We disinfect hotel rooms, clinics and event halls at night, and today staff do it with backpack sprayers. We want a self-driving disinfection robot that follows a mapped route and spreads disinfectant as a dry mist.

1. Volume is 1,000 a year. Build cost is at most 2,500 euros, with tooling written off over three years.
2. It carries 16 L of water-based disinfectant (no alcohol), poured in from above, with the level visible. The container comes off for cleaning without tools.
3. Droplets are under 10 µm. Output reaches 2.5 L an hour, is set by hand, and leaves in all directions at least 1 m above the floor.
4. At most 450 mm wide, 600 mm long and 1,350 mm high, with its wheels in any position. It turns on the spot within a 750 mm circle.
5. At most 55 kg empty.
6. It drives at 1 m/s on the level. Full, it climbs a 1:12 ramp, dry or damp, and crosses 8 mm door sills.
7. It works 3 hours on a charge at 60% of full mist.
8. The emergency stop halts it from 1 m/s within 0.3 m on a level floor, dry or damp. Stop button and touch screen are 0.8 to 1.2 m above the floor.
9. It detects obstacles over at least 240 degrees, at a height below 350 mm, and keeps its position in halls 40 m across.
10. It charges at our existing dock: two sprung pins, one above the other, 22 mm apart, their middle 160 mm above the floor, 42 V and 3 A, with an infrared beacon. It may arrive 35 mm off to either side.
11. People will lean on it: 100 N at 1 m height must do no damage.
12. Liquid that overflows inside must reach neither the electrics nor the floor.

The designer's answer:

**1. What 16 L does to the loads**
At the mass limit the full robot weighs 55 + 16 = 71 kg. A 1:12 ramp then asks 71 × 9.81 × 0.083 = 58 N, plus about 14 N of rolling resistance (2%, assumed): 72 N. On 140 mm wheels that is 72 × 0.07 / 2 = 2.5 N m each. The design comes out at 49 kg empty and 65 kg full, which needs 66 N. The worst wheel load is the full robot standing on its two drive wheels over a sill: 65 × 9.81 / 2 = 320 N each.

**2. Make the mist in the liquid, not at a jet**
Air-blast nozzles need a compressor. Even 100 L of air a minute at 3 bar takes about 230 W in theory, and a 3-hour charge leaves 128 W for everything. Ultrasonic discs at 1.7 MHz give droplets of about 3 µm (0.34 of the capillary wavelength in water). Four 25 mm discs lie under about 30 mm of liquid. A 6 W blower carries the mist up a tube through the tank and a 75 mm pipe to four mouths about 1.17 m up. The mouths rise 9 degrees outward, so condensate runs back.

**3. Liquid above, electrics below**
A tank in the base, even at 400 × 600 mm, would be a layer 67 mm deep beside the battery, with a pump to raise the liquid. On top, gravity feeds the discs. The price is a high load: the liquid's middle is about 0.6 m up.
- The tank is about 356 × 342 mm, and 16 L stands about 145 mm deep, below the top of its window.
- A float lever opens a poppet in the tank floor. Float and lever give about 21 N mm, against 1.36 N × 8 mm = 11 N mm from the spring when wide open.
- A standpipe in the well leads overflow through a 12 mm hose to a closed 1 L catch tank, whose switch stops the robot.

**4. A slot for the scanner**
On the mast the lidar would miss low furniture, and flush in the front face it would see only 180 degrees. It stands in a slot open on three sides and scans 308 mm above the floor. The slot's back wall is 168 mm behind it and the sides 180 mm out, so the blind angle is 2 × atan(180/168) = 94 degrees, which leaves 266. The shelf above is a closed box 30 mm deep, because it overhangs 222 mm and carries the atomizer's front. A ceiling camera helps where walls are far away.

**5. Keep the drive wheels pressed down**
Drive wheels near the middle let the robot turn on the spot, with a castor at each corner. Six rigid wheels would lose grip in any hollow, so each drive wheel has a leading arm with about 10 mm of travel each way.
- The spring's 172 N acts 75 mm from the pivot and the wheel 132 mm: 172 × 75/132 = 98 N. Arm and motor add about 27 N, so each wheel carries 125 N. More would unload the castors that keep the robot upright.
- The pivot is 39 mm high, so driving forward takes only 38.7/131.6 = 0.29 of the pull off the wheels.
- At friction 0.3 the pull is 0.3 × 250 / (1 + 0.3 × 0.29) = 69 N; at 0.6 it is 128 N.

**6. Hub motors without gears**
A geared motor would add a reducer and fill the space inboard of each arm. Direct-drive hub motors give 3.5 N m rated and 10.5 peak, and 1 m/s is only 136 rpm. The fixed C45 axle is 15 mm with a 9 mm bore for the cable. With 320 N acting 45 mm out it sees 14,400 / 266 = 54 MPa at its clamping flat. The 6001 and 6003 bearings carry over 2 kN at rest.

Stopping at 2.5 m/s² needs 65 × 2.5 = 163 N, or 5.7 N m a wheel. Braking presses the wheels down, so a dry floor gives 0.6 × 250 / (1 − 0.6 × 0.29) = 182 N. After 0.4 s the stop circuit cuts the drive supply, and relays short the motors. A switch under the rear edge opens those shorts for pushing.

**7. A mast that takes a lean**
Two 40 × 25 × 2 mm uprights carry the head, and a middle post hides its leads. 100 N at 1 m gives 100 × 641 / (2 × 1,944) = 16.5 MPa at their feet. Side gussets tie them to the deck, with at most 50 × 629 / 33 = 950 N on a deck screw. The corners' 32 mm outer radius is less than the tube's 40 mm width, so they are hollow castings, not bends.

**8. Power and leads**
The 37 V, 10.4 Ah battery holds 385 Wh. At 60% mist the discs take about 71 W and the rest about 55 W. Each motor's cable ends in a sealed plug under the floor plate. One power and one signal lead join the atomizer to the base, through a sleeve that ends 18 mm above the atomizer's floor. Two 100 mm rear bars meet the dock's pins.

**Making, at 1,000 a year**
- Body shell, deck and head hood: laser-cut, bent sheet of 1.5 and 2 mm, powder coated; body and head are welded first. This avoids moulds nearly 500 mm long, which the cost aim would not bear. Each piece keeps one thickness, and corners where flanges meet are relieved.
- Floor plate: 6 mm steel, tapped, the datum for wheels and body.
- Tank, basin, housing and nozzle: injection moulded, because their seats, sockets and ribs would otherwise be many joints. Walls are mostly 2 to 3 mm, with draft.
- Arms milled, hubs and axles turned, frame corners investment cast.
- Bought: castors, motor parts, bearings, battery, driver, computers, lidar, screen, discs, blower, switches.

**Assembly**
1. Forks, arms and posts go on the floor plate; hub motors are clamped in from below.
2. Springs, castors, wheel covers, driver, relays, catch tank and board tray follow.
3. The welded body comes down over the chassis; the battery goes up through its hatch.
4. Rear panel, frame, deck, gussets and head.
5. Atomizer housing, basin, tank, pipe and nozzle.

**Service**
- Four screws let the battery down; two clamp screws and a plug release a wheel.
- Cone, pipe and nozzle lift off as one; two thumb screws free the tank.

**Check against the brief**
1. Cost: not shown; parts, work and tooling over 3,000 robots are to be costed before release. Sheet base, gearless drive and gravity feed serve it.
2. 16 L, top filling, tank off without tools: met. Level: visible down to about 4 L, where the window ends. Below that it is missed: the window must reach lower, unless the buyer, still to be asked, needs no more.
3. Droplets and output: to be tested. Hand setting and height (1.17 m): met. All directions: four mouths, with the spread between them to be tested.
4. Size: met, 407 mm wide with the front castors swung out, 544 long, 1,194 high. Turning circle: met, about 640 mm.
5. Mass: met, 49 kg.
6. Speed: met, 14 N × 1 m/s = 14 W from two 150 W motors. Ramp: met dry (128 N against 66); damp, a hard tread's 69 N would be too close, and with the ballast of point 11 it would fall short of the 72 N needed. The soft tread of point 8 gives 0.49 × 250 / (1 + 0.49 × 0.29) = 107 N if its damp friction reaches 0.49, to be tested. Sills: missed from rest. The heavier pair of castors carries at least (638 − 250) / 2 = 194 N, and a 65 mm wheel at an 8 mm edge asks 0.87 of that, 169 N, against 128 N dry. The corner wheels of point 11 must be larger, and a run-up is to be tested.
7. Running time: 3 hours not shown, and to be tested. The power budget leaves only 128 − 71 − 55 = 2 W, which the soft tread's rolling or the battery's ageing may use up. The wheel brakes below and the second valve of point 12 need more, and so a larger battery, as part of the ballast. At full mist about 2.2 hours.
8. Stop: met dry, 0.2 m plus 0.05 m for the delay below, and the limit asks only 142 of the 182 N; damp, missed until a trial shows otherwise. A hard tread would take about 0.4 m, so the drive tyres have a soft one of 60 Shore A. With 0.05 s lost before it brakes (assumed), 71 / (2 × 0.25) = 142 N asks of it a damp friction of 142 / (250 + 0.29 × 142) = 0.49, to be tested on the ramp too, and with the drive supply cut at 0.4 s, before the robot stands. Button and screen near 1 m: met.
9. View: met, 266 degrees at 308 mm. Hall: the 25 m lidar reaches the walls from the middle; position keeping is to be tested.
10. Dock: contact heights (149 and 171 mm) and voltage (10 cells × 4.2 = 42 V) met. Side error: met for pins up to 9 mm across. The bars reach 50 mm out, and their screw heads begin at 44 − 4.5 = 39.5 mm; with the screws 35 mm out, a pin could land on a head. Homing: to be tested.
11. 100 N: missed. The mast's uprights are strong enough (16.5 MPa against 235), but a sideways push at 1 m tips the empty robot at 67 N at most (481 N × 0.14 m / 1 m), and sooner with the castors swung inward. Corner wheels that do not swing, such as omni wheels, must replace the castors and bear 0.2 m from the centre of mass on every side, with the drive wheels moved out too and low ballast up to 55 kg: 540 N × 0.2 m = 108 N m against 100. They fit 450 mm if at most 50 mm wide, but the robot's lean on its springs takes some of that margin, so pushes on side and screen are to be tested.
12. Overflow: met on the level for up to 1 L down the standpipe. Missed nose up on the ramp: the blower's lip reaches about 110 mm behind the standpipe's rim, which lowers it by 110 / 12 = 9 mm, and it is only 7 mm higher. The standpipe must be 5 mm shorter. Slop in a hard stop is to be tested. Missed if the feed valve sticks open, as it is the only shut-off; the tank is stored empty. A second, spring-closed valve must shut the tank off when the catch tank's switch trips.

Hazards that stay open:
- Shorted motors drag but do not hold, so the robot creeps on a ramp without power and must park on the level. Each drive wheel needs a spring-applied brake of over 58 × 0.07 / 2 = 2 N m, with a hand release for pushing.
- About 25 N on the screen may lift the front castors (estimate); the wheels and ballast of point 11 must keep the robot from tipping.
- A hard stop may slop liquid into the catch tank, or over the blower's lip, which is only 7 mm higher than the standpipe; the blower is a waterproof one, but the lip must be higher if a trial shows liquid past it.
- No sensor sees stairs; the map must bar them. Downward sensors at both ends must stop it, the front ones seeing an edge at least 0.4 m ahead of the wheels: 0.3 m to stop and 0.1 m for 0.1 s of sensing (assumed).
- Weld hardness at the cast corners is to be measured on the first frames.

The model that follows doesn't have five changes yet: the corner wheels and ballast of point 11 (with the larger battery), the second valve and the shorter standpipe of point 12, the wheel brakes and the downward sensors. Nor does it have the lower window of point 2, which waits for the buyer's answer. Still to be worked out are the corner wheels' size and mounts, the battery's bay and the drive wheels' new place, a valve that parts from the tank when it is lifted off, room for a brake beside each hub motor, and the number and aim of the sensors once the wheels are placed. All five hold up its release: until they are built in it must not be filled, and until they and the soft tread are tested it must not drive among people.

design.py (build123d, millimetres) builds the pieces and their assembly, and ends with product, the parts list, where each made piece names the folder of its shop programs. Its other words: bodies: what moves as one, the first standing still; joins: how the copies of a body hold; joints: a tree, each at 0 in the pose drawn; holds_by: the pair that keeps a setting, or hand, or load; stops: copies that meet at the end of a range; followers: pushed along until they touch; rolls: how it runs on the floor; springs: their two ends; cables: drawn only; order: each copy with the way it comes from, and how far; show: about six seconds of the product at work; along: threaded on before the wire is fixed; carries: the load of its use; yearly: how many are made in a year; spec: the ratings, loads, sizes and flows of such a product; drives: what moves each axis; tools: tool points with their payload. Part 1 of 4:

FILE: design.py
"""Autonomous disinfection spray robot: a six-wheeled steel base, a 16 L ultrasonic atomizer with a four-way nozzle, and a head on a rear frame."""

import math
from functools import cache

from build123d import *


# Sheet, and the holes that screws and clinch parts take
THIN, THICK, HEAVY, CORNER_GAP = 1.5, 2, 3, 0.4
CLEAR = {3: 3.4, 4: 4.5, 5: 5.5, 6: 6.6}
PITCH = {3: 0.5, 4: 0.7, 5: 0.8, 6: 1}
CLINCH = {3: 4.2, 4: 5.4, 5: 6.4}
STANDOFF = {3: 4.2, 4: 7.1, 5: 7.1}
BUSH_D, HOSE_BUSH_D, BUSH_WALL, BUSH_BEAD = 16, 19, 1.5, 0.45  # rubber bushes for cables and for the overflow hose

# Body
HALF_W, HALF_L, CORNER_R = 180, 246, 13.5
SKIRT_Z, SLOT_Z, SOFFIT_Z, SHELF_Z, DECK_Z = 112, 277, 325, 355, 383
SLOT_Y, DECK_FRONT, DECK_REAR = -24, -155, 220.5
RANGER_X, RANGER_Z, CAN_PITCH, CAN_D, EYE_X, EYE_D = 48.5, 157, 23, 16, 12, 8
RANGER_BACK, RANGER_SCREW, REAR_RANGER_Z = 12, 12, 205
LIDAR_Y, LIDAR_D, LIDAR_BASE, LIDAR_H, LIDAR_PCD = -192, 80, 18, 43, 56
DECK_SCREWS = [(-165, -145), (0, -145), (165, -145), (-125, -5), (125, -5), (-125, 205), (125, 205)]
SHELF_SCREWS = [(-168, -185), (168, -185)]
DECK_SLOT_X, DECK_SLOT_Y, DECK_SLOT = 76, -138, (96, 7)
DOOR_HALF, PANEL_HALF, PANEL_SCREW_X, PANEL_SCREW_Z = 130, 152, 141, (135, 232, 330)  # rear service panel
SWITCH_Z, POWER_X, JACK_X, VENT_Z = 310, 28, 62, 240
CONTACT_Z, CONTACT_GAP, CONTACT_BAR, CONTACT_BLOCK = 160, 22, (100, 12), (160, 48, 10)  # charging contacts
CONTACT_SCREW_X, BLOCK_SCREW_X, CONTACT_T, CONTACT_SINK = 44, 71, 4, 2  # the screw heads lie outside the pins' reach of 35

# Chassis
PLATE_T, PLATE_GAP = 6, 3
PLATE_Z = SKIRT_Z + PLATE_T
CLEAT_Y, CLEAT_SCREW = (-125, 122), 15
POST_X, POST_Y, POST_W, POST_DEEP, POST_SCREW = 80, (-6, 200), 28, 22, 13
TRAY_Z, TRAY_SCREW_Z = 215, 228
BATTERY_Y, BATTERY, PAD, PAD_SQUEEZE = -130, (100, 152, 134), (90, 36, 4), 1.2
STRAP_W, STRAP_HALF, STRAP_SCREW, BATTERY_HATCH = 40, 98, (11, 89), (107, 161)
DRIVER_Y, DRIVER, DRIVER_SCREW = 146, (150, 97, 31), (70, 30)
COMPUTER_Y, COMPUTER, COMPUTER_SCREW = 43, (140, 110, 40), (64, 35)
POWER_BOARD_Y, POWER_BOARD, POWER_BOARD_SCREW, BOARD_T, BOARD_LIFT = 158, (144, 104), (67, 47), 1.6, 8
RELAY_AT, RELAY, RELAY_PLUG, RELAY_SCREW, RELAY_FLANGE, RELAY_PITCH = (42, 18), (36, 38, 49), (32, 34, 12), 29.5, 2, 11
RELEASE_Y, RELEASE, PANEL_HOLE, AIR_SLOT_X = 219, (36, 36, 50), 22.3, 55  # IEC 60947-5-1 mounting hole
BATTERY_PLUG_AT, BATTERY_PLUG = (-35, 20), (22, 16, 15)
MOTOR_SOCKET_AT, MOTOR_SOCKET_D, MOTOR_SOCKET_H, MOTOR_PLUG_DROP, MOTOR_PLUG_REACH = (22, 76), 20, 10, 23, 26
LOOM_Z, LOOM_TIES = 226, (-170, -40, 100)
CATCH_AT, CATCH, CATCH_WALL, CATCH_FOOT, CATCH_SCREW = (106, -152), (88, 104, 130), 2, 3, (-14, 62)
CATCH_INLET_Z, CATCH_SPIGOT, CATCH_SWITCH, CATCH_DRAIN, CATCH_DRAIN_D = 118, 18, (-28, 37), (-14, 17), 20

# Wheels and suspension
AXLE_Y, TRACK, WHEEL_D, WHEEL_W, RIM_D = -5, 280, 140, 46, 118
AXLE_Z = WHEEL_D / 2
GUARD_X, GUARD_HALF, GUARD_Z = 175, 82, 42
GUARD_T, GUARD_TAB, GUARD_SCREW, WHEEL_WELL = 4, 17, (148, 86), (54, 136)
TREAD_ROOM = (60, 142)  # between the guard's ears, for the tread with the arm's buffer squeezed
TREAD_ROOM_X = 15  # from the guard's face
FRONT_CASTOR, REAR_CASTOR, CASTOR_D, CASTOR_W, CASTOR_TRAIL = (143, -185), (130, 205), 65, 26, 28
CASTOR_PLATE, CASTOR_HOLES = 60, 46
COVER_H, COVER_FOOT, COVER_SCREW = 40, 17, (130, 79)  # wheel cover
ARM_X, ARM_W, ARM_H, ARM_TAIL, ARM_NOSE = 80, 30, 28, 12, 166  # swing arm
ARM_REACH, ARM_DROP, ARM_SLOPE, ARM_SWING = 135, 8.5, 17, 4.5
AXLE_AT = Vector(ARM_REACH, -ARM_DROP).rotate(Axis.Z, ARM_SLOPE)
PIVOT_Y, PIVOT_Z = AXLE_Y + AXLE_AT.X, AXLE_Z - AXLE_AT.Y  # low and far behind the axle: traction changes the wheel's load by only 0.29 of itself
BUFFER_AT, BUFFER_D, BUFFER_H, PILOT_H, DROOP_AT, DROOP_HOLE = 140, 15, 8, 15, 40, 17  # the arm's two stops
PIN_D, PIN_PLAY, BUSH_SEAT, FORK_T, FORK_W, FORK_L, FORK_EDGE = 10, 0.05, 12, 4, 32.8, 60, 11
PIVOT_BUSH_BORE, PIVOT_BUSH_PRESS = 10.12, 0.08  # the free bush: pressed into its H7 seat, its bore closes to 10 E10
FORK_Y, FORK_SCREW = PIVOT_Y - 13, 15
DOWEL_D, DOWEL_AT, DOWEL_PRESS, DOWEL_PLAY, DOWEL_SLOT = 5, 6, 0.02, 0.03, 6.5
CLAMP_T, CLAMP_SCREW, CLAMP_THREAD, CLAMP_DRILLED = 8, 17, 14, 17
SPRING_Y, SPRING_D, SPRING_WIRE, SPRING_COILS, SPRING_FITTED, SPRING_FREE = 52, 26, 3, 11, 66, 94  # 172 N, which with its own weight puts 125 N on each wheel
BRIDGE_W, BRIDGE_H, BRIDGE_STUD, STUD_L = 36, 19, 34, 40  # the studs guide the bridge, and their nuts are on before the spring bears
SPRING_Z = PLATE_Z + BRIDGE_H - SPRING_FITTED

# Hub motor, along its axis from the middle of the tyre outward
HUB_D, HUB_BORE, HUB_HALF, HUB_FLOOR, HUB_FACE, HUB_BOSS, HUB_PCD = 112, 100, 19, 18, 24.5, 29, 106
MAGNET_Z, MAGNET_BORE, STATOR_D = (-13, 15), 90, 89
OUTER_BEARING, INNER_BEARING, SEAL = (12, 28, 8), (17, 35, 10), (17, 30, 5)  # 6001, 6003, DIN 3760
COVER_FACE, COVER_END, COLLAR_Z, COLLAR_D, STATOR_SEAT = -16, -33, (-16, -6), 22, 16
AXLE_SHOULDER = ARM_X + ARM_W / 2 - TRACK / 2
AXLE_END, AXLE_D, AXLE_FLAT, AXLE_FLAT_L, AXLE_BORE, AXLE_CROSS = AXLE_SHOULDER - ARM_W - 2, 15, 6.5, 31.5, 9, 7.5
MOTOR_CABLE, LINER_BORE, GROMMET_BORE = 7, 7.6, 6.5
ENCODER_RING, ENCODER_SINK = (37, 46), 0.5
JOURNAL_PLAY, SEAT_FIT, KNURL_FIT, END_FLOAT = 0.01, 0.02, 0.04, 0.2  # the outer rings turn and are pressed in; the inner rings slide on g6 journals

# Frame and head
TUBE_W, TUBE_DEEP, TUBE_WALL, TUBE_R, MIDDLE_W, FRAME_TOP, FRAME_R = 40, 25, 2, 3, 30, 914, 32
FOOT_T, FOOT_SCREW_X, SPIGOT, CORNER_WALL, NUT_BAR = 4, (-110, -50, 50, 110), 10, 4.5, (16, 92, 5)
FRAME_Y, FRAME_Z = HALF_L - TUBE_DEEP / 2, SHELF_Z + FOOT_T
UPRIGHT_L = FRAME_TOP - TUBE_W - FRAME_Z
GUSSET_FRONT, GUSSET_Z, GUSSET_KNEE, GUSSET_TOP, GUSSET_NECK = 146, 362, 386, 450, 215
GUSSET_DECK_Y, GUSSET_SCREW_Z = (156, 189), (371, 439)
HEAD_Y, HEAD_HALF, HEAD_DEEP, HEAD_H, FACE_LEAN, BACK_LEAN = 141, 105, 156, 112, 15, 25
HEAD_LIP, HEAD_BOLT_X, KEY_HOLE, DOUBLER, BACK_T, BACK_SCREW = 18, 70, 11, (206, 30, 5), 2.5, (85, 49)
GLASS, DISPLAY, GASKET_T = (194, 105, 1.2), (164, 97, 5.5), 1
CAMERA_Y, CAMERA_D, CAMERA_H, WINDOW_D, WINDOW_T, BUTTON_X = 208, 68, 50, 64, 2, -67
CAMERA_LEDGE, CAMERA_ROOM, CAMERA_BORE, CAMERA_FLOOR, CAMERA_PCD, LEDGE_PCD = 26, 62, 48, 6, 36, 55
ANDROID_X, ANDROID, ANDROID_SCREW, ANDROID_LIFT = -42, (96, 66), (44, 29), 9
STOP_AT, SPEAKER_AT, SPEAKER_D, AERIALS = (30, 24), (62, -19), 40, [(24, -19), (88, 20)]  # on the head's back; the stop button is 1 m above the floor

# Atomizer, from the middle of the seam between housing and tank
ATOMIZER_Y, SEAM_Z, CASE_X, CASE_Y, CASE_CORNER = 20, 521, 178, 171, 21
HOUSING_H, HOUSING_EDGES, TANK_H, TANK_EDGES = 134, (30, 18, 28), 228, (31, 33, 34)  # edge radii at the sides, at front and rear, and at the corners
WALL, LINER, CASE_DRAFT, DRAFT, SHUT_OFF = 3, 2.5, 0.6, 1, 3
WALL_R, LINER_R, ROOT_R, SEAT_R = 1.5, 1.2, 0.8, 0.5  # inside corners of the mouldings: between walls, at the roots of ribs and bosses, and beside a mating piece
FOOT_H = SEAM_Z - HOUSING_H - DECK_Z
FASCIA_Z, FASCIA, FASCIA_T, BEZEL_W, BEZEL_H, KNOB_D, KNOB_H = -57, (136, 93), 2, 3, 2.6, 46, 17
KNOB_BAND, KNOB_GRIP, KNOB_RING, KNOB_RING_H, INDEX_AT, INDEX_D = 6, 43.5, (47.5, 51), 4, 32, 2.5
FASCIA_Y = -CASE_Y + 1.6
GAUGE_Z, GAUGE = 97, (21, 120)
TOP_SIDE, TOP_R, TOP_BORDER, GROOVE_PITCH, GROOVE_W, GROOVE_DEEP = 268, 14, 8, 14, 1.4, 0.5
FILLER_X, FILLER, FILLER_RING, FINGER_AT, FINGER_SLOT, SPRUE_AT, SPRUE_D = 69, (106, 244), 96, (-66, 100), (50, 22), (0, 54), 6
PIPE_D, PIPE_WALL, PIPE_DRAFT, CONE_D, CONE_NECK, CONE_H, NECK_H = 75, 2.3, 0.6, 132, 84, 28, 4
SOCKET_D = PIPE_D + 0.06  # at the root of a cemented taper socket
COLLAR_DEEP, COLLAR_BORE, COLLAR_PLAY, COLLAR_RING_Z, COLLAR_GROOVE = 32, 67.5, 0.5, -14, (71.6, 2.8)  # spigot in the tank's tube, with the groove of an O-ring 71 x 2
NOZZLE_Z, NOZZLE_TURN, NOZZLE_D, NOZZLE_REACH, MOUTH_W, MOUTH_RISE = 1150, 20, 96, 94, 40, 9
NOZZLE_WALL, NOZZLE_LIP, NOZZLE_FLOOR, NOZZLE_SPLIT, NOZZLE_H, SLEEVE_D, SLEEVE_L = 2.2, 1.5, 8, 34, 39, 81, 13

# Inside the atomizer
FEET, PEGS, PEG_D, PILLAR, PILLAR_Z, PILLAR_BOSS = (125, 70), [(0, -20), (-60, 130)], 6, (120, 122), -61, 15
LEAD_IN = (-100, 30)
WELL, WELL_Z, CHANNEL, CHANNEL_Z = (-62, 142, -57, 57), -63, (-34, 34, 40, 128), -23
LIP_Z, SEAL_SEAT, SEAL_DEEP, WELL_GASKET, WELL_GASKET_T = -12, 9, 2.8, (2, 8), 4
DRAIN, HOSE, OVERFLOW_Z, DRAIN_SOCKET_Z, HOSE_GRIP = (124, -2), (12, 16), -19, -77, 12  # the overflow lies 16 above the working level
HOSE_R = 50
DISC_AT, DISC_D, DISC_T, RING_GAP, DISC_CLAMP_AT, DISC_CLAMP = 20, 25, 1.2, 2, 46, 106
DISC_Z = WELL_Z - LINER - RING_GAP - DISC_T
BLOWER_Y, BLOWER_H, BLOWER_D, BLOWER_T, BLOWER_MOUTH, BLOWER_PAD = 100, 97, 94, 33, 58, (60, 30, 12)
BLOWER_X, BLOWER_Z = (BLOWER_MOUTH - BLOWER_D) / 2, CHANNEL_Z - LINER - BLOWER_H + BLOWER_D / 2
SINK_Y, SINK_Z, SINK, SINK_BASE, FIN_T, FIN_PITCH, SINK_SCREW = -105, -107, (150, 84, 21), 5, 2, 9, (68, 28)
TRANSISTOR_X, TRANSISTOR_HOLE, TRANSISTOR_LEGS, TRANSISTOR_PINS = (-40.5, -13.5, 13.5, 40.5), 4, -14, (-2.54, 0, 2.54)
MIST_BOARD, MIST_BOARD_SCREW, THERMOSTAT_X = (124, 84), (49.5, 36), -68
VALVE_X, VALVE_Y, VALVE_LIFT, STEM_D, STEM_L, POPPET_D, POPPET_SEAL, SEAT_BEAD, GUIDE_L = 85, -33, 3, 5, 19, 14, 2, 1.8, 8
SEAT_D, GUIDE_D, FEED_SLOT, SEAL_COLLAR, CLIP_GROOVE = 11, 9.4, (9.2, 2.2), (6.2, 1.2), 4
VALVE_SPRING_D, VALVE_SPRING_WIRE, VALVE_SPRING_COILS, VALVE_SPRING_FREE = 11, 0.5, 4, 19.5  # 1 N on the seat
CUP_D, CUP_BORE, CUP_FLOOR, CUP_DEEP, STRAINER_SEAT, STRAINER_H = 14, 11.4, 1.2, 2, 28, 17
LEVER_Y, LEVER_Z, LEVER_T, LEVER_W, LEVER_TAIL, LEVER_SWING, FLOAT_AT, FLOAT = -25, -25, 1, 24, 20, 16.7, 50, (50, 50, 22)
LEVER_TOP, LEVER_SPARE = -STEM_L - LEVER_Z, 7  # the lever swings on past the shut valve, so that it never holds it open
FLOAT_SEAT = (44, 44)  # the lever's broad end on the float; their weight together opens the valve
CRADLE_Z, CRADLE_W, CRADLE_SCREW, FLOAT_PIN = -47, 25.2, 7, 4
LEVEL_SWITCH, LAMP, LAMP_Z, LAMP_WELL = (126, 28), (0, -152), -6, 14
TANK_FEET, TANK_FOOT_H, TANK_RIB, GUIDE_SLOPE, REBATE, MOULD_GAP = (88, 43), 30, 8, 20, 1.2, 0.5
LAP_H, LAP_T, LAP_GAP, TUBE_GAP = 12, 2.4, 0.9, 0.4  # bond lines of the tank's floor; the outer one takes up 0.15% of scatter in both mouldings
HOLD_X, HOLD_Y, HOLD_T, INSERT_D, INSERT_L = 75, 184, 4, 6, 8

UP, DOWN, FRONT, REAR = (0, 0, 1), (0, 0, -1), (0, -1, 0), (0, 1, 0)
SIDES = (1, -1)
CUT, LOW = Mode.SUBTRACT, (Align.CENTER, Align.CENTER, Align.MIN)


def tan(angle):
    return math.tan(math.radians(angle))


def level(z):
    return Plane.XY.offset(z)


def across(x):
    return Plane.YZ.offset(x)


def facing(y):
    return Plane.XZ.offset(-y)


def corners(x, y, about=(0, 0)):
    return [(about[0] + i * x, about[1] + j * y) for i in SIDES for j in SIDES]


def circle_of(d, count, start=0):
    return [(d / 2 * math.cos(a), d / 2 * math.sin(a)) for a in (math.radians(start + 360 * k / count) for k in range(count))]


def bent(plane, t, points, inside=None):
    """The section of a bent strip: the points run along one face, and the metal lies to their left."""
    inside, points = inside or t, [Vector(*p) for p in points]
    lefts = [Vector(0, 0, 1).cross(b - a).normalized() for a, b in zip(points, points[1:])]
    other = [p + (a + b) * (t / (1 + a.dot(b))) for p, a, b in zip(points, lefts[:1] + lefts, lefts + lefts[-1:])]
    with BuildSketch(plane) as section:
        Polygon(*points, *reversed(other), align=None)
        for k in range(1, len(points) - 1):
            turns_left = lefts[k - 1].cross(lefts[k]).Z > 0
            fillet(section.vertices().sort_by_distance(points[k])[0], inside + t * turns_left)
            fillet(section.vertices().sort_by_distance(other[k])[0], inside + t * (not turns_left))
    return section.sketch


def channel(plane, t, half, height, length):
    """A U on the sketch's x axis, half to each side outside; a negative height hangs its legs down."""
    points = [(-half, height), (-half, 0), (half, 0), (half, height)]
    extrude(bent(plane, t, points if height > 0 else points[::-1]), amount=length / 2, both=True)


def hat(plane, t, half, height, reach, length):
    """A hat section standing on the sketch's x axis; half and height are inside sizes."""
    extrude(bent(plane, t, [(-reach, 0), (-half, 0), (-half, height), (half, height), (half, 0), (reach, 0)]), amount=length / 2, both=True)


def block(x0, x1, y0, y1, z0, z1, mode=Mode.ADD):
    with Locations(((x0 + x1) / 2, (y0 + y1) / 2, (z0 + z1) / 2)):
        Box(abs(x1 - x0), abs(y1 - y0), abs(z1 - z0), mode=mode)


def pierce(plane, d, spots, reach=6):
    with BuildSketch(plane) as holes:
        with Locations(*spots):
            Circle(d / 2)
    extrude(holes.sketch, amount=reach, both=True, mode=CUT)


def window(plane, size, radius, spots=((0, 0),), reach=6):
    """Rounded openings; without a radius, slots."""
    with BuildSketch(plane) as openings:
        with Locations(*spots):
            if radius:
                RectangleRounded(*size[:2], radius)
            else:
                SlotOverall(max(size), min(size), rotation=90 * (size[1] > size[0]))
    extrude(openings.sketch, amount=reach, both=True, mode=CUT)


def slab(size, radius, z0, z1, mode=Mode.ADD):
    with BuildSketch(level(z0)) as outline:
        RectangleRounded(*size[:2], radius)
    extrude(outline.sketch, amount=z1 - z0, mode=mode)


def turned(profile, mode=Mode.ADD):
    """Revolves a profile of (radius, z) about z."""
    with BuildSketch(Plane.XZ) as section:
        Polygon(*profile, align=None)
    revolve(section.sketch, Axis.Z, mode=mode)


def boss(spots, d, z0, z1, draft=0, mode=Mode.ADD):
    """Round bosses or holes, d across at z0, that narrow toward z1 by the draft."""
    ends = d / 2, d / 2 - abs(z1 - z0) * tan(draft)
    with Locations(*[(x, y, min(z0, z1)) for x, y in spots]):
        if draft:
            Cone(*(ends if z1 > z0 else ends[::-1]), abs(z1 - z0), align=LOW, mode=mode)
        else:
            Cylinder(d / 2, abs(z1 - z0), align=LOW, mode=mode)


def tub(limits, radius, z0, z1, grow=0, draft=DRAFT, mode=Mode.ADD):
    """A rounded box, within limits (x0, x1, y0, y1) and grow at z0, that narrows toward z1 by the draft."""
    x0, x1, y0, y1 = limits
    with BuildSketch(Plane(((x0 + x1) / 2, (y0 + y1) / 2, z0), x_dir=(1, 0, 0), z_dir=UP if z1 > z0 else DOWN)) as outline:
        RectangleRounded(x1 - x0 + 2 * grow, y1 - y0 + 2 * grow, radius + grow)
    extrude(outline.sketch, amount=abs(z1 - z0), taper=draft, mode=mode)


def sharp_edges(piece, *heights, hollow=True):
    """The edges of a piece's inside corners, or of its outside ones; with heights, those that lie level there."""
    normals = {}
    for face in piece.faces():
        for edge in face.edges():
            if not heights or any(all(abs((edge @ u).Z - z) < 0.01 for u in (0, 0.5)) for z in heights):
                normals.setdefault(edge, []).append(face.normal_at(edge @ 0.5))
    return ShapeList(edge for edge, n in normals.items() if n[0].cross(n[-1]).dot(edge % 0.5) * (-1 if hollow else 1) > 0.3)


def around(size, x=0, y=0):
    return x - size[0] / 2, x + size[0] / 2, y - size[1] / 2, y + size[1] / 2


HERE = [(0, 0)]

# ---------------------------------------------------------------- body

CAN_X = [s * RANGER_X + k * CAN_PITCH / 2 for s in SIDES for k in SIDES]
RANGER_SCREWS = [(s * RANGER_X, k * RANGER_SCREW) for s in SIDES for k in SIDES] + [(EYE_X, RANGER_SCREW)]
PANEL_SCREWS = [(s * PANEL_SCREW_X, z) for s in SIDES for z in PANEL_SCREW_Z]
POST_SCREWS = [(s * (POST_X + POST_SCREW), y) for s in SIDES for y in POST_Y]
FOOT_SCREWS = [(x, FRAME_Y) for x in FOOT_SCREW_X]
LIDAR_SCREWS = [(x, LIDAR_Y + y) for x, y in circle_of(LIDAR_PCD, 4, 45)]
BODY_H = SHELF_Z - THICK - SKIRT_Z
LEAD_IN_AT, DRAIN_AT = ((x, y + ATOMIZER_Y) for x, y in (LEAD_IN, DRAIN))


@cache
def make_shell():
    """The wrap round the base, from its lower edge; open at the rear for the service panel."""
    wrap = [(-DOOR_HALF, HALF_L), (-HALF_W, HALF_L), (-HALF_W, -HALF_L), (HALF_W, -HALF_L), (HALF_W, HALF_L), (DOOR_HALF, HALF_L)]
    with BuildPart() as shell:
        extrude(bent(Plane.XY, THIN, wrap, CORNER_R - THIN), amount=BODY_H)
        with BuildSketch(Plane.YZ):
            with Locations((SLOT_Y + THIN, SLOT_Z - THIN - SKIRT_Z)):
                RectangleRounded(2 * HALF_L, BODY_H, 2 * THIN, align=(Align.MAX, Align.MIN))
        extrude(amount=HALF_W + 1, both=True, mode=CUT)
        pierce(facing(-HALF_L), CAN_D + 0.6, [(x, RANGER_Z - SKIRT_Z) for x in CAN_X])
        pierce(facing(-HALF_L), EYE_D + 0.6, [(EYE_X, RANGER_Z - SKIRT_Z)])
        pierce(facing(HALF_L), CLINCH[4], [(x, z - SKIRT_Z) for x, z in PANEL_SCREWS])
    return shell.part


@cache
def make_slot_floor():
    """Floor and back wall of the lidar slot, from the floor's top face."""
    rise = SHELF_Z - THICK - SLOT_Z
    with BuildPart() as floor:
        extrude(bent(Plane.YZ, THIN, [(-HALF_L, -THIN), (SLOT_Y + THIN, -THIN), (SLOT_Y + THIN, rise)]), amount=HALF_W, both=True)
        fillet(floor.edges().filter_by(Axis.Z).group_by(Axis.Y)[0], CORNER_R)
        pierce(Plane.XY, CLEAR[3], LIDAR_SCREWS)
        pierce(Plane.XY, BUSH_D, [(0, LIDAR_Y)])
    return floor.part


@cache
def make_soffit():
    """Closes the shelf from below."""
    with BuildPart() as soffit:
        block(THICK - HALF_W, HALF_W - THICK, THICK - HALF_L, SLOT_Y, 0, THIN)
        pierce(Plane.XY, STANDOFF[4], SHELF_SCREWS)
    return soffit.part


@cache
def make_top_plate():
    """Roof of the base, from its top face; it sheds what is spilt, and its flanged front is the shelf."""
    drop, bend = SOFFIT_Z - SHELF_Z, 2 * THICK
    with BuildPart() as top:
        block(-HALF_W, HALF_W, SLOT_Y + THICK, HALF_L, -THICK, 0)
        fillet(top.edges().filter_by(Axis.Z).group_by(Axis.Y)[-1], CORNER_R)
        extrude(bent(Plane.YZ, THICK, [(0, 0), (-HALF_L, 0), (-HALF_L, drop)]), amount=HALF_W - bend, both=True)
        channel(facing((SLOT_Y - HALF_L + bend) / 2), THICK, HALF_W, drop, SLOT_Y + HALF_L - bend)
        block(-HALF_W, HALF_W, -HALF_L, THICK - HALF_L, drop, -bend)
        for s in SIDES:
            block(s * HALF_W, s * (HALF_W - THICK), THICK + CORNER_GAP - HALF_L, SLOT_Y, drop, -bend)
            block(s * HALF_W, s * (HALF_W - bend - 1), SLOT_Y, SLOT_Y + THICK, -bend, 0, CUT)  # bend relief
        pierce(Plane.XY, STANDOFF[5], DECK_SCREWS)
        pierce(Plane.XY, CLEAR[4], SHELF_SCREWS)
        pierce(Plane.XY, CLEAR[5], POST_SCREWS)
        pierce(Plane.XY, CLINCH[5], FOOT_SCREWS)
        pierce(Plane.XY, BUSH_D, [(0, FRAME_Y), LEAD_IN_AT])
        pierce(Plane.XY, HOSE_BUSH_D, [DRAIN_AT])
    return top.part


@cache
def make_cleat():
    """Spot welded inside the shell, screwed to the floor plate"""
    with BuildPart() as cleat:
        extrude(bent(Plane.XZ, THICK, [(-CLEAT_SCREW - 10, 0), (0, 0), (0, 25)]), amount=15, both=True)
        pierce(Plane.XY, CLINCH[4], [(-CLEAT_SCREW, 0)])
    return cleat.part


@cache
def make_ranger_bracket():
    """Spot welded behind the front face or the rear panel, which lies at z = 0"""
    with BuildPart() as bracket:
        hat(Plane.XZ, THIN, 80, RANGER_BACK - 2 * THIN, 98, 38)
        pierce(level(RANGER_BACK), CAN_D + 0.6, [(-x, 0) for x in CAN_X])
        pierce(level(RANGER_BACK), EYE_D + 0.6, [(-EYE_X, 0)])
        pierce(level(RANGER_BACK), CLINCH[3], [(-x, z) for x, z in RANGER_SCREWS])
    return bracket.part


@cache
def make_deck():
    """The raised pan under the atomizer, from its top face."""
    drop, bend, middle, half = SHELF_Z - DECK_Z, 2 * THICK, (DECK_FRONT + DECK_REAR) / 2, (DECK_REAR - DECK_FRONT) / 2
    with BuildPart() as deck:
        channel(facing(middle), THICK, HALF_W, drop, 2 * (half - bend))
        channel(Plane((0, middle, 0), x_dir=REAR, z_dir=(1, 0, 0)), THICK, half, drop, 2 * (HALF_W - bend))
        for s in SIDES:
            block(-HALF_W, HALF_W, middle + s * half, middle + s * (half - THICK), drop, -bend)
            block(s * HALF_W, s * (HALF_W - THICK), DECK_FRONT + THICK + CORNER_GAP, DECK_REAR - THICK - CORNER_GAP, drop, -bend)
            pierce(across(s * HALF_W), CLINCH[4], [(y, GUSSET_SCREW_Z[0] - DECK_Z) for y in GUSSET_DECK_Y])
        pierce(Plane.XY, CLEAR[5], DECK_SCREWS)
        pierce(Plane.XY, CLINCH[4], corners(*FEET, (0, ATOMIZER_Y)))
        pierce(Plane.XY, PEG_D + 1, [(x, y + ATOMIZER_Y) for x, y in PEGS])
        pierce(Plane.XY, BUSH_D + 2, [LEAD_IN_AT, DRAIN_AT])
        window(Plane.XY, DECK_SLOT, None, [(s * DECK_SLOT_X, DECK_SLOT_Y) for s in SIDES])
    return deck.part


CONTACT_SCREWS = corners(CONTACT_SCREW_X, CONTACT_GAP / 2)
BLOCK_SCREWS = [(s * BLOCK_SCREW_X, 0) for s in SIDES]


@cache
def make_rear_panel():
    """Service panel with switch, vents, sensors and charging contacts, from the middle of its lower edge"""
    with BuildPart() as panel:
        with BuildSketch(Plane.XZ):
            RectangleRounded(2 * PANEL_HALF, SHELF_Z - SKIRT_Z, 4, align=(Align.CENTER, Align.MIN))
        extrude(amount=-THICK)
        pierce(Plane.XZ, CLEAR[4], [(x, z - SKIRT_Z) for x, z in PANEL_SCREWS])
        for x, d in ((POWER_X, 19.2), (JACK_X, 8.2)):
            pierce(Plane.XZ, d, [(x, SWITCH_Z - SKIRT_Z)])
        window(Plane.XZ, (60, 5), None, [(x, VENT_Z - SKIRT_Z + 11 * k) for x in (-72, 0, 72) for k in range(5)])
        pierce(Plane.XZ, CAN_D + 0.6, [(x, REAR_RANGER_Z - SKIRT_Z) for x in CAN_X])
        pierce(Plane.XZ, EYE_D + 0.6, [(-EYE_X, REAR_RANGER_Z - SKIRT_Z)])
        pierce(Plane.XZ, CLINCH[4], [(x, CONTACT_Z - SKIRT_Z) for x, _ in BLOCK_SCREWS])
        window(Plane.XZ, (124, 40), 5, [(0, CONTACT_Z - SKIRT_Z)])  # the contact block goes on with its lugs fitted
    return panel.part


@cache
def make_contact_block():
    """Insulates the two charging contacts"""
    top = CONTACT_BLOCK[2]
    with BuildPart() as insulator:
        Box(*CONTACT_BLOCK, align=LOW)
        window(level(top), (CONTACT_BAR[0] + 0.4, CONTACT_BAR[1] + 0.4), None, [(0, s * CONTACT_GAP / 2) for s in SIDES], CONTACT_SINK)
        pierce(Plane.XY, CLEAR[4], CONTACT_SCREWS + BLOCK_SCREWS, top)
        pierce(level(top), 8, BLOCK_SCREWS, 4)
    return insulator.part


@cache
def make_contact():
    """Nickel-plated bar that the dock's sprung pins touch"""
    with BuildPart() as bar:
        with BuildSketch():
            SlotOverall(*CONTACT_BAR)
        extrude(amount=-CONTACT_T)
        with Locations(*[(s * CONTACT_SCREW_X, 0) for s in SIDES]):
            CounterSinkHole(CLEAR[4] / 2, 4.5, counter_sink_angle=90)
    return bar.part


# ---------------------------------------------------------------- chassis

CASTORS = [(s * x, y) for s in SIDES for x, y in (REAR_CASTOR, FRONT_CASTOR)]
CASTOR_SCREWS = [spot for castor in CASTORS for spot in corners(CASTOR_HOLES / 2, CASTOR_HOLES / 2, castor)]
GUARD_SCREWS = corners(*GUARD_SCREW, (0, AXLE_Y))
FORK_SCREWS = corners(ARM_X, FORK_SCREW, (0, FORK_Y))
DOWELS = corners(ARM_X, DOWEL_AT, (0, FORK_Y))
BUFFERS = [(s * ARM_X, PIVOT_Y - BUFFER_AT) for s in SIDES]
COVER_SCREWS = corners(*COVER_SCREW, (0, AXLE_Y))
RELAY_SCREWS = corners(RELAY_AT[0], RELAY_SCREW, (0, RELAY_AT[1]))
CATCH_SCREWS = [(CATCH_AT[0] + CATCH_SCREW[0], CATCH_AT[1] + s * CATCH_SCREW[1]) for s in SIDES]
BRIDGE_STUDS = corners(ARM_X, BRIDGE_STUD, (0, SPRING_Y))
STRAP_SCREWS = corners(*STRAP_SCREW, (0, BATTERY_Y))
DRIVER_SCREWS = corners(*DRIVER_SCREW, (0, DRIVER_Y))
CLEAT_SCREWS = [(s * (HALF_W - THIN - CLEAT_SCREW), y) for s in SIDES for y in CLEAT_Y]
MOTOR_SOCKETS = [(s * MOTOR_SOCKET_AT[0], MOTOR_SOCKET_AT[1]) for s in SIDES]
PLATE_THREADS = {6: CASTOR_SCREWS + GUARD_SCREWS + FORK_SCREWS + BRIDGE_STUDS, 5: STRAP_SCREWS, 4: BUFFERS + DRIVER_SCREWS + COVER_SCREWS + RELAY_SCREWS + CATCH_SCREWS}
BATTERY_FLOOR = SKIRT_Z - THIN
BATTERY_Z = BATTERY_FLOOR + PAD[2] - PAD_SQUEEZE


@cache
def make_floor_plate():
    """The datum of the chassis, from its underside"""
    with BuildPart() as plate:
        slab((2 * (HALF_W - PLATE_GAP), 2 * (HALF_L - PLATE_GAP)), CORNER_R - 1.5, 0, PLATE_T)
        window(Plane.XY, WHEEL_WELL, 6, [(s * TRACK / 2, AXLE_Y) for s in SIDES])
        window(Plane.XY, BATTERY_HATCH, 3, [(0, BATTERY_Y)])
        pierce(Plane.XY, SPRING_D + 8, [(s * ARM_X, SPRING_Y) for s in SIDES])
        pierce(Plane.XY, MOTOR_SOCKET_D + 0.3, MOTOR_SOCKETS)
        pierce(Plane.XY, PANEL_HOLE, [(0, RELEASE_Y)])
        pierce(Plane.XY, CATCH_DRAIN_D + 4, [(CATCH_AT[0] + CATCH_DRAIN[0], CATCH_AT[1] + CATCH_DRAIN[1])])
        pierce(Plane.XY, DOWEL_D - DOWEL_PRESS, DOWELS)
        pierce(Plane.XY, CLEAR[5], POST_SCREWS + CLEAT_SCREWS)
        window(Plane.XY, (50, 6), None, corners(AIR_SLOT_X, 7, (0, RELEASE_Y)))  # air for the boards
        for d, spots in PLATE_THREADS.items():
            pierce(Plane.XY, d, spots)
    return plate.part


@cache
def make_post():
    """Channel between floor plate and top plate, from the foot of its web"""
    height, bend = SHELF_Z - THICK - PLATE_Z, 2 * THICK
    with BuildPart() as post:
        channel(Plane((0, 0, height / 2), x_dir=FRONT, z_dir=UP), THICK, POST_W / 2, POST_DEEP, height - 2 * bend)
        extrude(bent(Plane.XZ, THICK, [(POST_DEEP, height), (0, height), (0, 0), (POST_DEEP, 0)]), amount=POST_W / 2 - bend, both=True)
        for z in (0, height):
            pierce(level(z), CLINCH[5], [(POST_SCREW, 0)])
        pierce(Plane.YZ, CLEAR[4], [(0, TRAY_SCREW_Z - PLATE_Z)])
    return post.part


COMPUTER_SCREWS = corners(*COMPUTER_SCREW, (0, COMPUTER_Y))
POWER_BOARD_HOLES = [(k * POWER_BOARD_SCREW[0], s * POWER_BOARD_SCREW[1]) for k in (-1, 0, 1) for s in SIDES]
POWER_BOARD_SCREWS = [(x, POWER_BOARD_Y + y) for x, y in POWER_BOARD_HOLES]


@cache
def make_board_tray():
    """Hangs between the posts and carries computer and power board"""
    with BuildPart() as tray:
        channel(facing(sum(POST_Y) / 2), THIN, POST_X, 22, POST_Y[1] - POST_Y[0] + POST_W)
        pierce(Plane.YZ, CLINCH[4], [(y, TRAY_SCREW_Z - TRAY_Z) for y in POST_Y], POST_X + 1)
        pierce(Plane.XY, CLINCH[4], COMPUTER_SCREWS)
        pierce(Plane.XY, STANDOFF[3], POWER_BOARD_SCREWS)
    return tray.part


@cache
def make_battery_tray():
    """Closes the floor plate's hatch: with the robot on blocks, four screws let the pack down"""
    with BuildPart() as tray:
        channel(Plane.XZ, THIN, BATTERY[0] / 2 + 0.5 + THIN, 20, BATTERY[1])
        slab((STRAP_W, 2 * STRAP_HALF), 3, 0, THIN)
        pierce(Plane.XY, CLEAR[5], corners(*STRAP_SCREW))
    return tray.part


@cache
def make_battery_strap():
    """Presses the pack down between foam pads"""
    with BuildPart() as strap:
        hat(Plane.YZ, THIN, BATTERY[1] / 2 + 0.5, BATTERY[2] + 2 * (PAD[2] - PAD_SQUEEZE), STRAP_HALF, STRAP_W)
        pierce(Plane.XY, CLEAR[5], corners(*STRAP_SCREW))
    return strap.part


@cache
def make_battery_pad():
    with BuildPart() as pad:
        slab(PAD, 3, 0, PAD[2])
    return pad.part


@cache
def make_wheel_guard():
    """The black plate outside each drive wheel, from its top outer edge."""
    height, bend, reach = SKIRT_Z - GUARD_Z, 2 * GUARD_T, GUARD_X - GUARD_SCREW[0]
    with BuildPart() as guard:
        extrude(bent(Plane.XZ, GUARD_T, [(0, -height), (0, 0), (-reach - 12, 0)]), amount=GUARD_HALF, both=True)
        fillet(guard.edges().filter_by(Axis.X).group_by(Axis.Z)[0], 3)
        block(-2 * reach, 1, GUARD_TAB - GUARD_HALF, GUARD_HALF - GUARD_TAB, -bend - 1, 1, CUT)  # the tyre passes between two ears
        block(-2 * reach, -bend - 1, -WHEEL_WELL[1] / 2, WHEEL_WELL[1] / 2, -bend, 1, CUT)
        window(Plane.XY, TREAD_ROOM, 3, [(-TREAD_ROOM_X - TREAD_ROOM[0] / 2, 0)])
        for s in SIDES:
            block(-reach - 12, -bend - 1, s * GUARD_HALF, s * (GUARD_SCREW[1] + 12), -GUARD_T, 0)
        pierce(Plane.XY, CLEAR[6], [(-reach, s * GUARD_SCREW[1]) for s in SIDES])
    return guard.part


@cache
def make_wheel_cover():
    """Roofs a wheel well, so that the tyre throws nothing into the bay"""
    half, side, bend = WHEEL_WELL[1] / 2 + 2, WHEEL_WELL[0] / 2 + THIN, 2 * THIN
    with BuildPart() as cover:
        hat(Plane.YZ, THIN, half, COVER_H, half + COVER_FOOT, 2 * (side - THIN - CORNER_GAP))
        for s in SIDES:
            block(s * (side - bend), s * side, -half - THIN, half + THIN, COVER_H - THIN, COVER_H + THIN, CUT)  # bend relief
            block(s * (side - THIN), s * side, -half - THIN, half + THIN, CORNER_GAP, COVER_H - THIN)
        channel(Plane((0, 0, COVER_H + THIN), x_dir=(1, 0, 0), z_dir=FRONT), THIN, side, CORNER_GAP - COVER_H - THIN, 2 * (half - THIN))
        pierce(Plane.XY, CLEAR[4], [(COVER_SCREW[0] - TRACK / 2, s * COVER_SCREW[1]) for s in SIDES])
        for s in SIDES:  # notches over the tips of the guard's screws
            block(GUARD_SCREW[0] - TRACK / 2 - 5, GUARD_SCREW[0] - TRACK / 2 + 5, s * (GUARD_SCREW[1] - 5), s * (half + COVER_FOOT), 0, THIN, CUT)
    return cover.part


DROOP_PIN = Vector(DROOP_AT, (DROOP_HOLE - PIN_D + PIN_PLAY) / 2).rotate(Axis.Z, ARM_SLOPE - ARM_SWING)
FORK_PINS = [(PIVOT_Y - FORK_Y - ahead, PIVOT_Z - SKIRT_Z + up) for ahead, up in ((0, 0), (DROOP_PIN.X, DROOP_PIN.Y))]
FORK_MIDDLE, FORK_H = PIVOT_Y - FORK_Y + FORK_EDGE - FORK_L / 2, SKIRT_Z - PIVOT_Z + FORK_EDGE
FORK_BOLTS, FORK_DOWELS = ([(0, s * y) for s in SIDES] for y in (FORK_SCREW, DOWEL_AT))


@cache
def make_pivot_fork():
    """Hangs under the floor plate on two dowels, which set the wheel's toe; it carries the arm's pivot and the pin that ends its droop"""
    with BuildPart() as fork:
        channel(facing(FORK_MIDDLE), FORK_T, FORK_W / 2 + FORK_T, -FORK_H, FORK_L)
        pierce(Plane.YZ, PIN_D, FORK_PINS, FORK_W)
        pierce(Plane.XY, CLEAR[6], FORK_BOLTS)
        pierce(Plane.XY, DOWEL_D + DOWEL_PLAY, FORK_DOWELS[:1])
        window(Plane.XY, (DOWEL_D + DOWEL_PLAY, DOWEL_SLOT), None, FORK_DOWELS[1:])  # one dowel locates; the other only clocks, in a slot
    return fork.part


@cache
def make_spring_bridge():
    """Upper seat of the suspension spring"""
    with BuildPart() as bridge:
        hat(Plane.YZ, HEAVY, BRIDGE_W / 2, BRIDGE_H, BRIDGE_STUD + 8, BRIDGE_W)
        pierce(Plane.XY, CLEAR[6], [(0, s * BRIDGE_STUD) for s in SIDES])
        pierce(level(BRIDGE_H), CLINCH[4], HERE)
    return bridge.part


CLAMP_SCREWS = [(0, ARM_REACH + s * CLAMP_SCREW) for s in SIDES]
AXLE_SLOT = AXLE_D + 0.1
ARM_LEVEL = Plane.XY.rotated((-ARM_SLOPE, 0, 0))  # level when the arm is at rest
SPRING_AT, SPRING_SEAT = PIVOT_Y - SPRING_Y, SPRING_Z - PIVOT_Z
NOSE_TOP = Vector(BUFFER_AT + BUFFER_D / 2, SKIRT_Z - BUFFER_H - PIVOT_Z).rotate(Axis.Z, -ARM_SWING).Y


@cache
def make_swing_arm():
    """Leading arm about its pivot, with the axle's saddle, the spring's seat and a flat for the buffer"""
    with BuildPart() as arm:
        block(-ARM_W / 2, ARM_W / 2, -ARM_TAIL, ARM_NOSE, -ARM_H / 2, ARM_H / 2)
        pierce(Plane.YZ, BUSH_SEAT, HERE, ARM_W)
        chamfer(arm.edges().filter_by(GeomType.CIRCLE), 0.5)
        pierce(Plane.YZ, DROOP_HOLE, [(DROOP_AT, 0)], ARM_W)
        window(Plane.YZ, (AXLE_SLOT, AXLE_SLOT + ARM_H), None, [(ARM_REACH, -ARM_DROP - ARM_H / 2)], ARM_W)
        boss(CLAMP_SCREWS, 6, -ARM_H / 2, CLAMP_THREAD - ARM_H / 2, mode=CUT)
        boss(CLAMP_SCREWS, 5, -ARM_H / 2, CLAMP_DRILLED - ARM_H / 2, mode=CUT)
        pierce(ARM_LEVEL.offset(SPRING_SEAT + ARM_H), SPRING_D + 1, [(0, SPRING_AT)], ARM_H)
        split(bisect_by=ARM_LEVEL.offset(NOSE_TOP), keep=Keep.BOTTOM)
    return arm.part


@cache
def make_axle_clamp():
    """Drawn up against the axle's flat, it takes the motor's reaction; its two screws let the wheel down"""
    with BuildPart() as clamp:
        slab((ARM_W - 2, 2 * CLAMP_SCREW + 20), 4, -CLAMP_T, 0)
        pierce(Plane.XY, CLEAR[6], [(0, s * CLAMP_SCREW) for s in SIDES], CLAMP_T)
    return clamp.part


PIN_GRIP = FORK_W + 2 * FORK_T + 0.7


def pivot_pin_profile():
    r, end = (PIN_D - PIN_PLAY) / 2, PIN_GRIP + 4
    return [(0, -3), (6.5, -3), (7, -2.5), (7, 0), (r, 0), (r, PIN_GRIP), (4, PIN_GRIP), (4, PIN_GRIP + 1.1), (r, PIN_GRIP + 1.1), (r, end - 0.8), (r - 0.8, end), (0, end)]


@cache
def make_pivot_pin():
    """Headed pin with a groove for a DIN 6799 clip"""
    with BuildPart() as pin:
        turned(pivot_pin_profile())
    return pin.part


@cache
def make_suspension_spring():
    with BuildPart() as spring:
        boss(HERE, SPRING_D, 0, SPRING_FITTED)
        boss(HERE, SPRING_D - 2 * SPRING_WIRE, 0, SPRING_FITTED, mode=CUT)
    return spring.part


# ---------------------------------------------------------------- hub motor

HUB_SCREWS = circle_of(HUB_PCD, 6)
HUB_THREAD, HUB_DRILLED = 8, 11


def hub_profile():
    """Outside from the open end to the face, then inside from the floor to the open end."""
    rim, seat, bore, race = RIM_D / 2, HUB_D / 2, HUB_BORE / 2, (OUTER_BEARING[1] - SEAT_FIT) / 2
    depth = HUB_FLOOR + OUTER_BEARING[2]
    outside = [(seat - 0.6, -HUB_HALF), (seat, 0.6 - HUB_HALF), (seat, HUB_HALF), (rim, HUB_HALF), (rim, WHEEL_W / 2 - 1), (rim - 1, WHEEL_W / 2), (36, WHEEL_W / 2), (32, HUB_FACE), (21, HUB_FACE), (17, HUB_BOSS), (0, HUB_BOSS)]
    inside = [(0, depth + 1), (race - 2, depth + 1), (race - 2, depth), (race, depth), (race, HUB_FLOOR + 0.5), (race + 0.5, HUB_FLOOR), (bore - 2, HUB_FLOOR), (bore - 2, MAGNET_Z[1]), (bore, MAGNET_Z[1]), (bore, 0.5 - HUB_HALF), (bore + 0.5, -HUB_HALF)]
    return outside, inside


@cache
def make_wheel_hub():
    """The motor's rotor cup, whose face is the wheel's bright rim."""
    outside, inside = hub_profile()
    with BuildPart() as hub:
        turned(outside + inside)
        boss(HUB_SCREWS, 3, -HUB_HALF, HUB_THREAD - HUB_HALF, mode=CUT)
        boss(HUB_SCREWS, 2.5, -HUB_HALF, HUB_DRILLED - HUB_HALF, mode=CUT)
    return hub.part


def cover_profile():
    """Outside from the spigot's face to the seal's end, then the bore back again."""
    rim, spigot, race, lip = RIM_D / 2, HUB_BORE / 2 - 0.02, (INNER_BEARING[1] - SEAT_FIT) / 2, SEAL[1] / 2
    shoulder = COLLAR_Z[0] - INNER_BEARING[2]
    outside = [(spigot - 0.5, COVER_FACE), (spigot, COVER_FACE - 0.5), (spigot, -HUB_HALF), (rim, -HUB_HALF), (rim, 1 - WHEEL_W / 2), (rim - 1, -WHEEL_W / 2), (21, -WHEEL_W / 2), (21, COVER_END + 1), (20, COVER_END)]
    pilot, sunk = ENCODER_RING[1] / 2 + 0.05, COVER_FACE - ENCODER_SINK
    inside = [(lip, COVER_END), (lip, shoulder), (race, shoulder), (race, sunk - 0.5), (race + 0.5, sunk), (pilot, sunk), (pilot, COVER_FACE)]
    return outside, inside

@cache
def make_hub_cover():
    """Closes the hub and carries the inner bearing, the lip seal and the encoder's ring"""
    outside, inside = cover_profile()
    with BuildPart() as cover:
        turned(outside + inside)
        boss(HUB_SCREWS, CLEAR[3], -WHEEL_W, 0, mode=CUT)
    return cover.part


def axle_profile():
    """From the outer journal to the clamped end, which is thin enough to pass the seal's lip; a cone leads the lip on, and a shoulder stops against the arm."""
    tip, seat, shank = (OUTER_BEARING[0] - JOURNAL_PLAY) / 2, (STATOR_SEAT + KNURL_FIT) / 2, (INNER_BEARING[0] - JOURNAL_PLAY) / 2
    end, shoulder, collar = HUB_FLOOR + OUTER_BEARING[2], HUB_FLOOR - END_FLOAT, COLLAR_D / 2
    return [(0, end), (tip - 0.5, end), (tip, end - 0.5), (tip, shoulder), (seat - 0.5, shoulder), (seat, shoulder - 0.5), (seat, COLLAR_Z[1]), (collar, COLLAR_Z[1]),
            (collar, COLLAR_Z[0]), (shank, COLLAR_Z[0]), (shank, AXLE_SHOULDER + 1.5), (shank - 0.4, AXLE_SHOULDER), (AXLE_D / 2, AXLE_SHOULDER), (AXLE_D / 2, AXLE_END + 1), (AXLE_D / 2 - 0.6, AXLE_END), (0, AXLE_END)]


@cache
def make_axle():
    """Fixed, knurled under the stator, and hollow for the motor's cable"""
    with BuildPart() as axle:
        turned(axle_profile())
        boss(HERE, AXLE_BORE, AXLE_END, COLLAR_Z[1] - 1, mode=CUT)
        block(-AXLE_FLAT, -COLLAR_D, -COLLAR_D, COLLAR_D, AXLE_END, AXLE_END + AXLE_FLAT_L, CUT)
        pierce(across(-COLLAR_D / 2), AXLE_CROSS, [(0, sum(COLLAR_Z) / 2)], COLLAR_D / 2)
    return axle.part


# ---------------------------------------------------------------- frame and head


def frame_tube(width, length):
    with BuildPart() as tube:
        slab((width, TUBE_DEEP), TUBE_R, 0, length)
        slab((width - 2 * TUBE_WALL, TUBE_DEEP - 2 * TUBE_WALL), TUBE_R - TUBE_WALL, 0, length, CUT)
    return tube.part


@cache
def make_upright():
    with BuildPart() as upright:
        add(frame_tube(TUBE_W, UPRIGHT_L))
        pierce(across(TUBE_W / 2), CLEAR[4], [(0, z - FRAME_Z) for z in GUSSET_SCREW_Z])
    return upright.part


NUT_BAR_THREADS = [(0, z - FRAME_Z - NUT_BAR[1] / 2) for z in GUSSET_SCREW_Z]


@cache
def make_nut_bar():
    """Welded inside an upright's foot, for the gusset's screws"""
    with BuildPart() as bar:
        slab(NUT_BAR, 1, 0, NUT_BAR[2])
        pierce(Plane.XY, 4, NUT_BAR_THREADS)
    return bar.part


@cache
def make_middle_post():
    """Carries the head's leads."""
    with BuildPart() as post:
        add(frame_tube(MIDDLE_W, UPRIGHT_L))
    return post.part


CROSSBAR_HALF = HALF_W - TUBE_W


@cache
def make_crossbar():
    """Along z from its left end."""
    with BuildPart() as bar:
        add(frame_tube(TUBE_W, 2 * CROSSBAR_HALF))
        pierce(Plane.YZ, BUSH_D + 1, [(0, CROSSBAR_HALF)], TUBE_W)
        for way, d in ((1, CLEAR[5]), (-1, KEY_HOLE)):  # the head's screws pass the lower wall and bear on the upper one
            pierce(across(way * TUBE_W / 2), d, [(0, CROSSBAR_HALF + s * HEAD_BOLT_X) for s in SIDES])
    return bar.part


def corner_core(wall, reach):
    """The passage through an elbow, out to a reach beyond its two shoulders"""
    far = TUBE_W - wall
    with BuildPart() as core:
        with BuildSketch() as passage:
            Polygon((wall, wall), (wall, -reach), (far, -reach), (far, far), (-reach, far), (-reach, wall), align=None)
            fillet(passage.vertices().sort_by_distance((far, far))[0], FRAME_R - wall)
        extrude(amount=TUBE_DEEP / 2 - wall, both=True)
    return core.part


@cache
def make_frame_corner():
    """Hollow cast elbow about the frame's inside corner, with a spigot for each tube."""
    wide, deep = TUBE_W - 2 * TUBE_WALL - 0.6, TUBE_DEEP - 2 * TUBE_WALL - 0.6
    with BuildPart() as corner:
        with BuildSketch() as quadrant:
            Rectangle(TUBE_W, TUBE_W, align=(Align.MIN, Align.MIN))
            fillet(quadrant.vertices().sort_by_distance((TUBE_W, TUBE_W))[0], FRAME_R)
        extrude(amount=TUBE_DEEP / 2, both=True)
        fillet([e for e in corner.edges() if abs(e.center().Z) > 1 and min(e.center().X, e.center().Y) > 1], TUBE_R)
        for plane in (Plane((TUBE_W / 2, 0, 0), x_dir=(1, 0, 0), z_dir=FRONT), Plane((0, TUBE_W / 2, 0), x_dir=REAR, z_dir=(-1, 0, 0))):
            with BuildSketch(plane):
                RectangleRounded(wide, deep, 2)
            extrude(amount=SPIGOT, taper=2)
        add(corner_core(CORNER_WALL, SPIGOT), mode=CUT)
        fillet(sharp_edges(corner, *(s * (TUBE_DEEP / 2 - CORNER_WALL) for s in SIDES)), 1)
    return corner.part


@cache
def make_frame_foot():
    """Ties the three tubes together on the top plate"""
    with BuildPart() as foot:
        slab((2 * HALF_W, TUBE_DEEP), TUBE_R, 0, FOOT_T)
        pierce(Plane.XY, CLEAR[5], [(x, 0) for x in FOOT_SCREW_X])
        pierce(Plane.XY, BUSH_D + 1, HERE)
        pierce(Plane.XY, 8, [(s * (HALF_W - TUBE_W / 2), 0) for s in SIDES])  # vents
    return foot.part


GUSSET_SCREWS = [(y, GUSSET_SCREW_Z[0]) for y in GUSSET_DECK_Y] + [(FRAME_Y, z) for z in GUSSET_SCREW_Z]


@cache
def make_gusset():
    """Ties an upright to the deck; about its rear lower corner."""
    outline = [(GUSSET_FRONT, GUSSET_Z), (HALF_L, GUSSET_Z), (HALF_L, GUSSET_TOP), (GUSSET_NECK, GUSSET_TOP), (GUSSET_FRONT, GUSSET_KNEE)]
    with BuildPart() as gusset:
        with BuildSketch(Plane.YZ) as plate:
            Polygon(*[(y - HALF_L, z - GUSSET_Z) for y, z in outline], align=None)
            fillet(plate.vertices(), 2)
        extrude(amount=THICK / 2, both=True)
        pierce(Plane.YZ, CLEAR[4], [(y - HALF_L, z - GUSSET_Z) for y, z in GUSSET_SCREWS])
    return gusset.part


HEAD_SIDE = [(HEAD_DEEP - HEAD_H * tan(BACK_LEAN), HEAD_H), (HEAD_H * tan(FACE_LEAN), HEAD_H), (0, 0), (HEAD_DEEP, 0)]
HEAD_FACE = Plane((0, HEAD_SIDE[1][0] / 2, HEAD_H / 2), x_dir=(1, 0, 0), z_dir=(0, -1, tan(FACE_LEAN)))
HEAD_BACK = Plane((0, (HEAD_SIDE[0][0] + HEAD_DEEP) / 2, HEAD_H / 2), x_dir=(1, 0, 0), z_dir=(0, -1, -tan(BACK_LEAN)))  # its z points into the head
SCREEN_WINDOW = (DISPLAY[0] + 2, DISPLAY[1] + 1)
BACK_L = HEAD_H * math.hypot(1, tan(BACK_LEAN))
HEAD_BOLTS = [(s * HEAD_BOLT_X, 0) for s in SIDES]
CAMERA_SCREWS = circle_of(CAMERA_PCD, 2)
LEDGE_SCREWS = circle_of(LEDGE_PCD, 3, 30)
LEDGE_THREAD, LEDGE_DRILLED = 7, 10


@cache
def make_head_hood():
    """Top, face and floor of the head, from its front lower edge, with two lips for the back."""
    top, bottom = Vector(*HEAD_SIDE[0]), Vector(*HEAD_SIDE[3])
    lip = (bottom - top).normalized() * HEAD_LIP
    with BuildPart() as hood:
        extrude(bent(Plane.YZ, THIN, [top + lip, *HEAD_SIDE, bottom - lip]), amount=HEAD_HALF - THIN, both=True)
        window(HEAD_FACE, SCREEN_WINDOW, 2, reach=2)
        pierce(level(HEAD_H), BUSH_D, [(0, CAMERA_Y - HEAD_Y)], 2)
        pierce(level(HEAD_H), 12.2, [(BUTTON_X, CAMERA_Y - HEAD_Y)], 2)
        for z, d in ((HEAD_H, CLEAR[3]), (0, 7)):  # the camera's screws, and the way in for their key
            pierce(level(z), d, [(x, CAMERA_Y - HEAD_Y + y) for x, y in CAMERA_SCREWS], 2)
        pierce(Plane.XY, CLEAR[5], [(x, FRAME_Y - HEAD_Y) for x, _ in HEAD_BOLTS])
        pierce(Plane.XY, BUSH_D + 1, [(0, FRAME_Y - HEAD_Y)])
        pierce(HEAD_BACK, CLINCH[3], corners(*BACK_SCREW), 2)
    return hood.part


@cache
def make_head_doubler():
    """Welded across the head's floor, over the crossbar"""
    with BuildPart() as doubler:
        slab(DOUBLER, 2, 0, DOUBLER[2])
        pierce(Plane.XY, 5, HEAD_BOLTS)
        pierce(Plane.XY, BUSH_D, HERE)
    return doubler.part


@cache
def make_head_cheek():
    with BuildPart() as cheek:
        with BuildSketch(Plane.YZ) as side:
            Polygon(*HEAD_SIDE, align=None)
            fillet(side.vertices(), 2 * THIN)
        extrude(amount=THIN / 2, both=True)
    return cheek.part


ANDROID_SCREWS = corners(*ANDROID_SCREW, (ANDROID_X, 0))


@cache
def make_head_back():
    """Black cover, clear to radio, from its inside face; it carries stop button, computer, speaker and aerials."""
    with BuildPart() as back:
        tub(around((2 * HEAD_HALF, BACK_L - 6)), 3, 0, -BACK_T)
        boss(ANDROID_SCREWS, 6, 0, ANDROID_LIFT, DRAFT)
        boss(ANDROID_SCREWS, 2.3, ANDROID_LIFT, -0.5, 0.5, CUT)
        for s, foot in zip(SIDES, (-3, -41)):  # ribs bear a blow on the stop button
            tub((STOP_AT[0] + s * 19 - 0.9, STOP_AT[0] + s * 19 + 0.9, foot, 41), 0.6, 0, 8)
        boss([SPEAKER_AT], SPEAKER_D + 3.4, 0, 4, DRAFT)
        boss([SPEAKER_AT], SPEAKER_D + 0.4, 4, 0, DRAFT, CUT)
        boss([SPEAKER_AT], SPEAKER_D + 0.7, 8, 4, 2, CUT)
        for y, length in ((0, 32), (5.5, 30), (-5.5, 30), (11, 22), (-11, 22)):
            window(Plane.XY, (length, 2.5), None, [(SPEAKER_AT[0], SPEAKER_AT[1] + y)])
        pierce(Plane.XY, PANEL_HOLE, [STOP_AT])
        pierce(Plane.XY, CLEAR[3], corners(*BACK_SCREW))
    return back.part


@cache
def make_screen_gasket():
    """Adhesive foam frame under the touch glass"""
    with BuildPart() as gasket:
        slab(GLASS, 3, 0, GASKET_T)
        window(Plane.XY, SCREEN_WINDOW, 2)
    return gasket.part
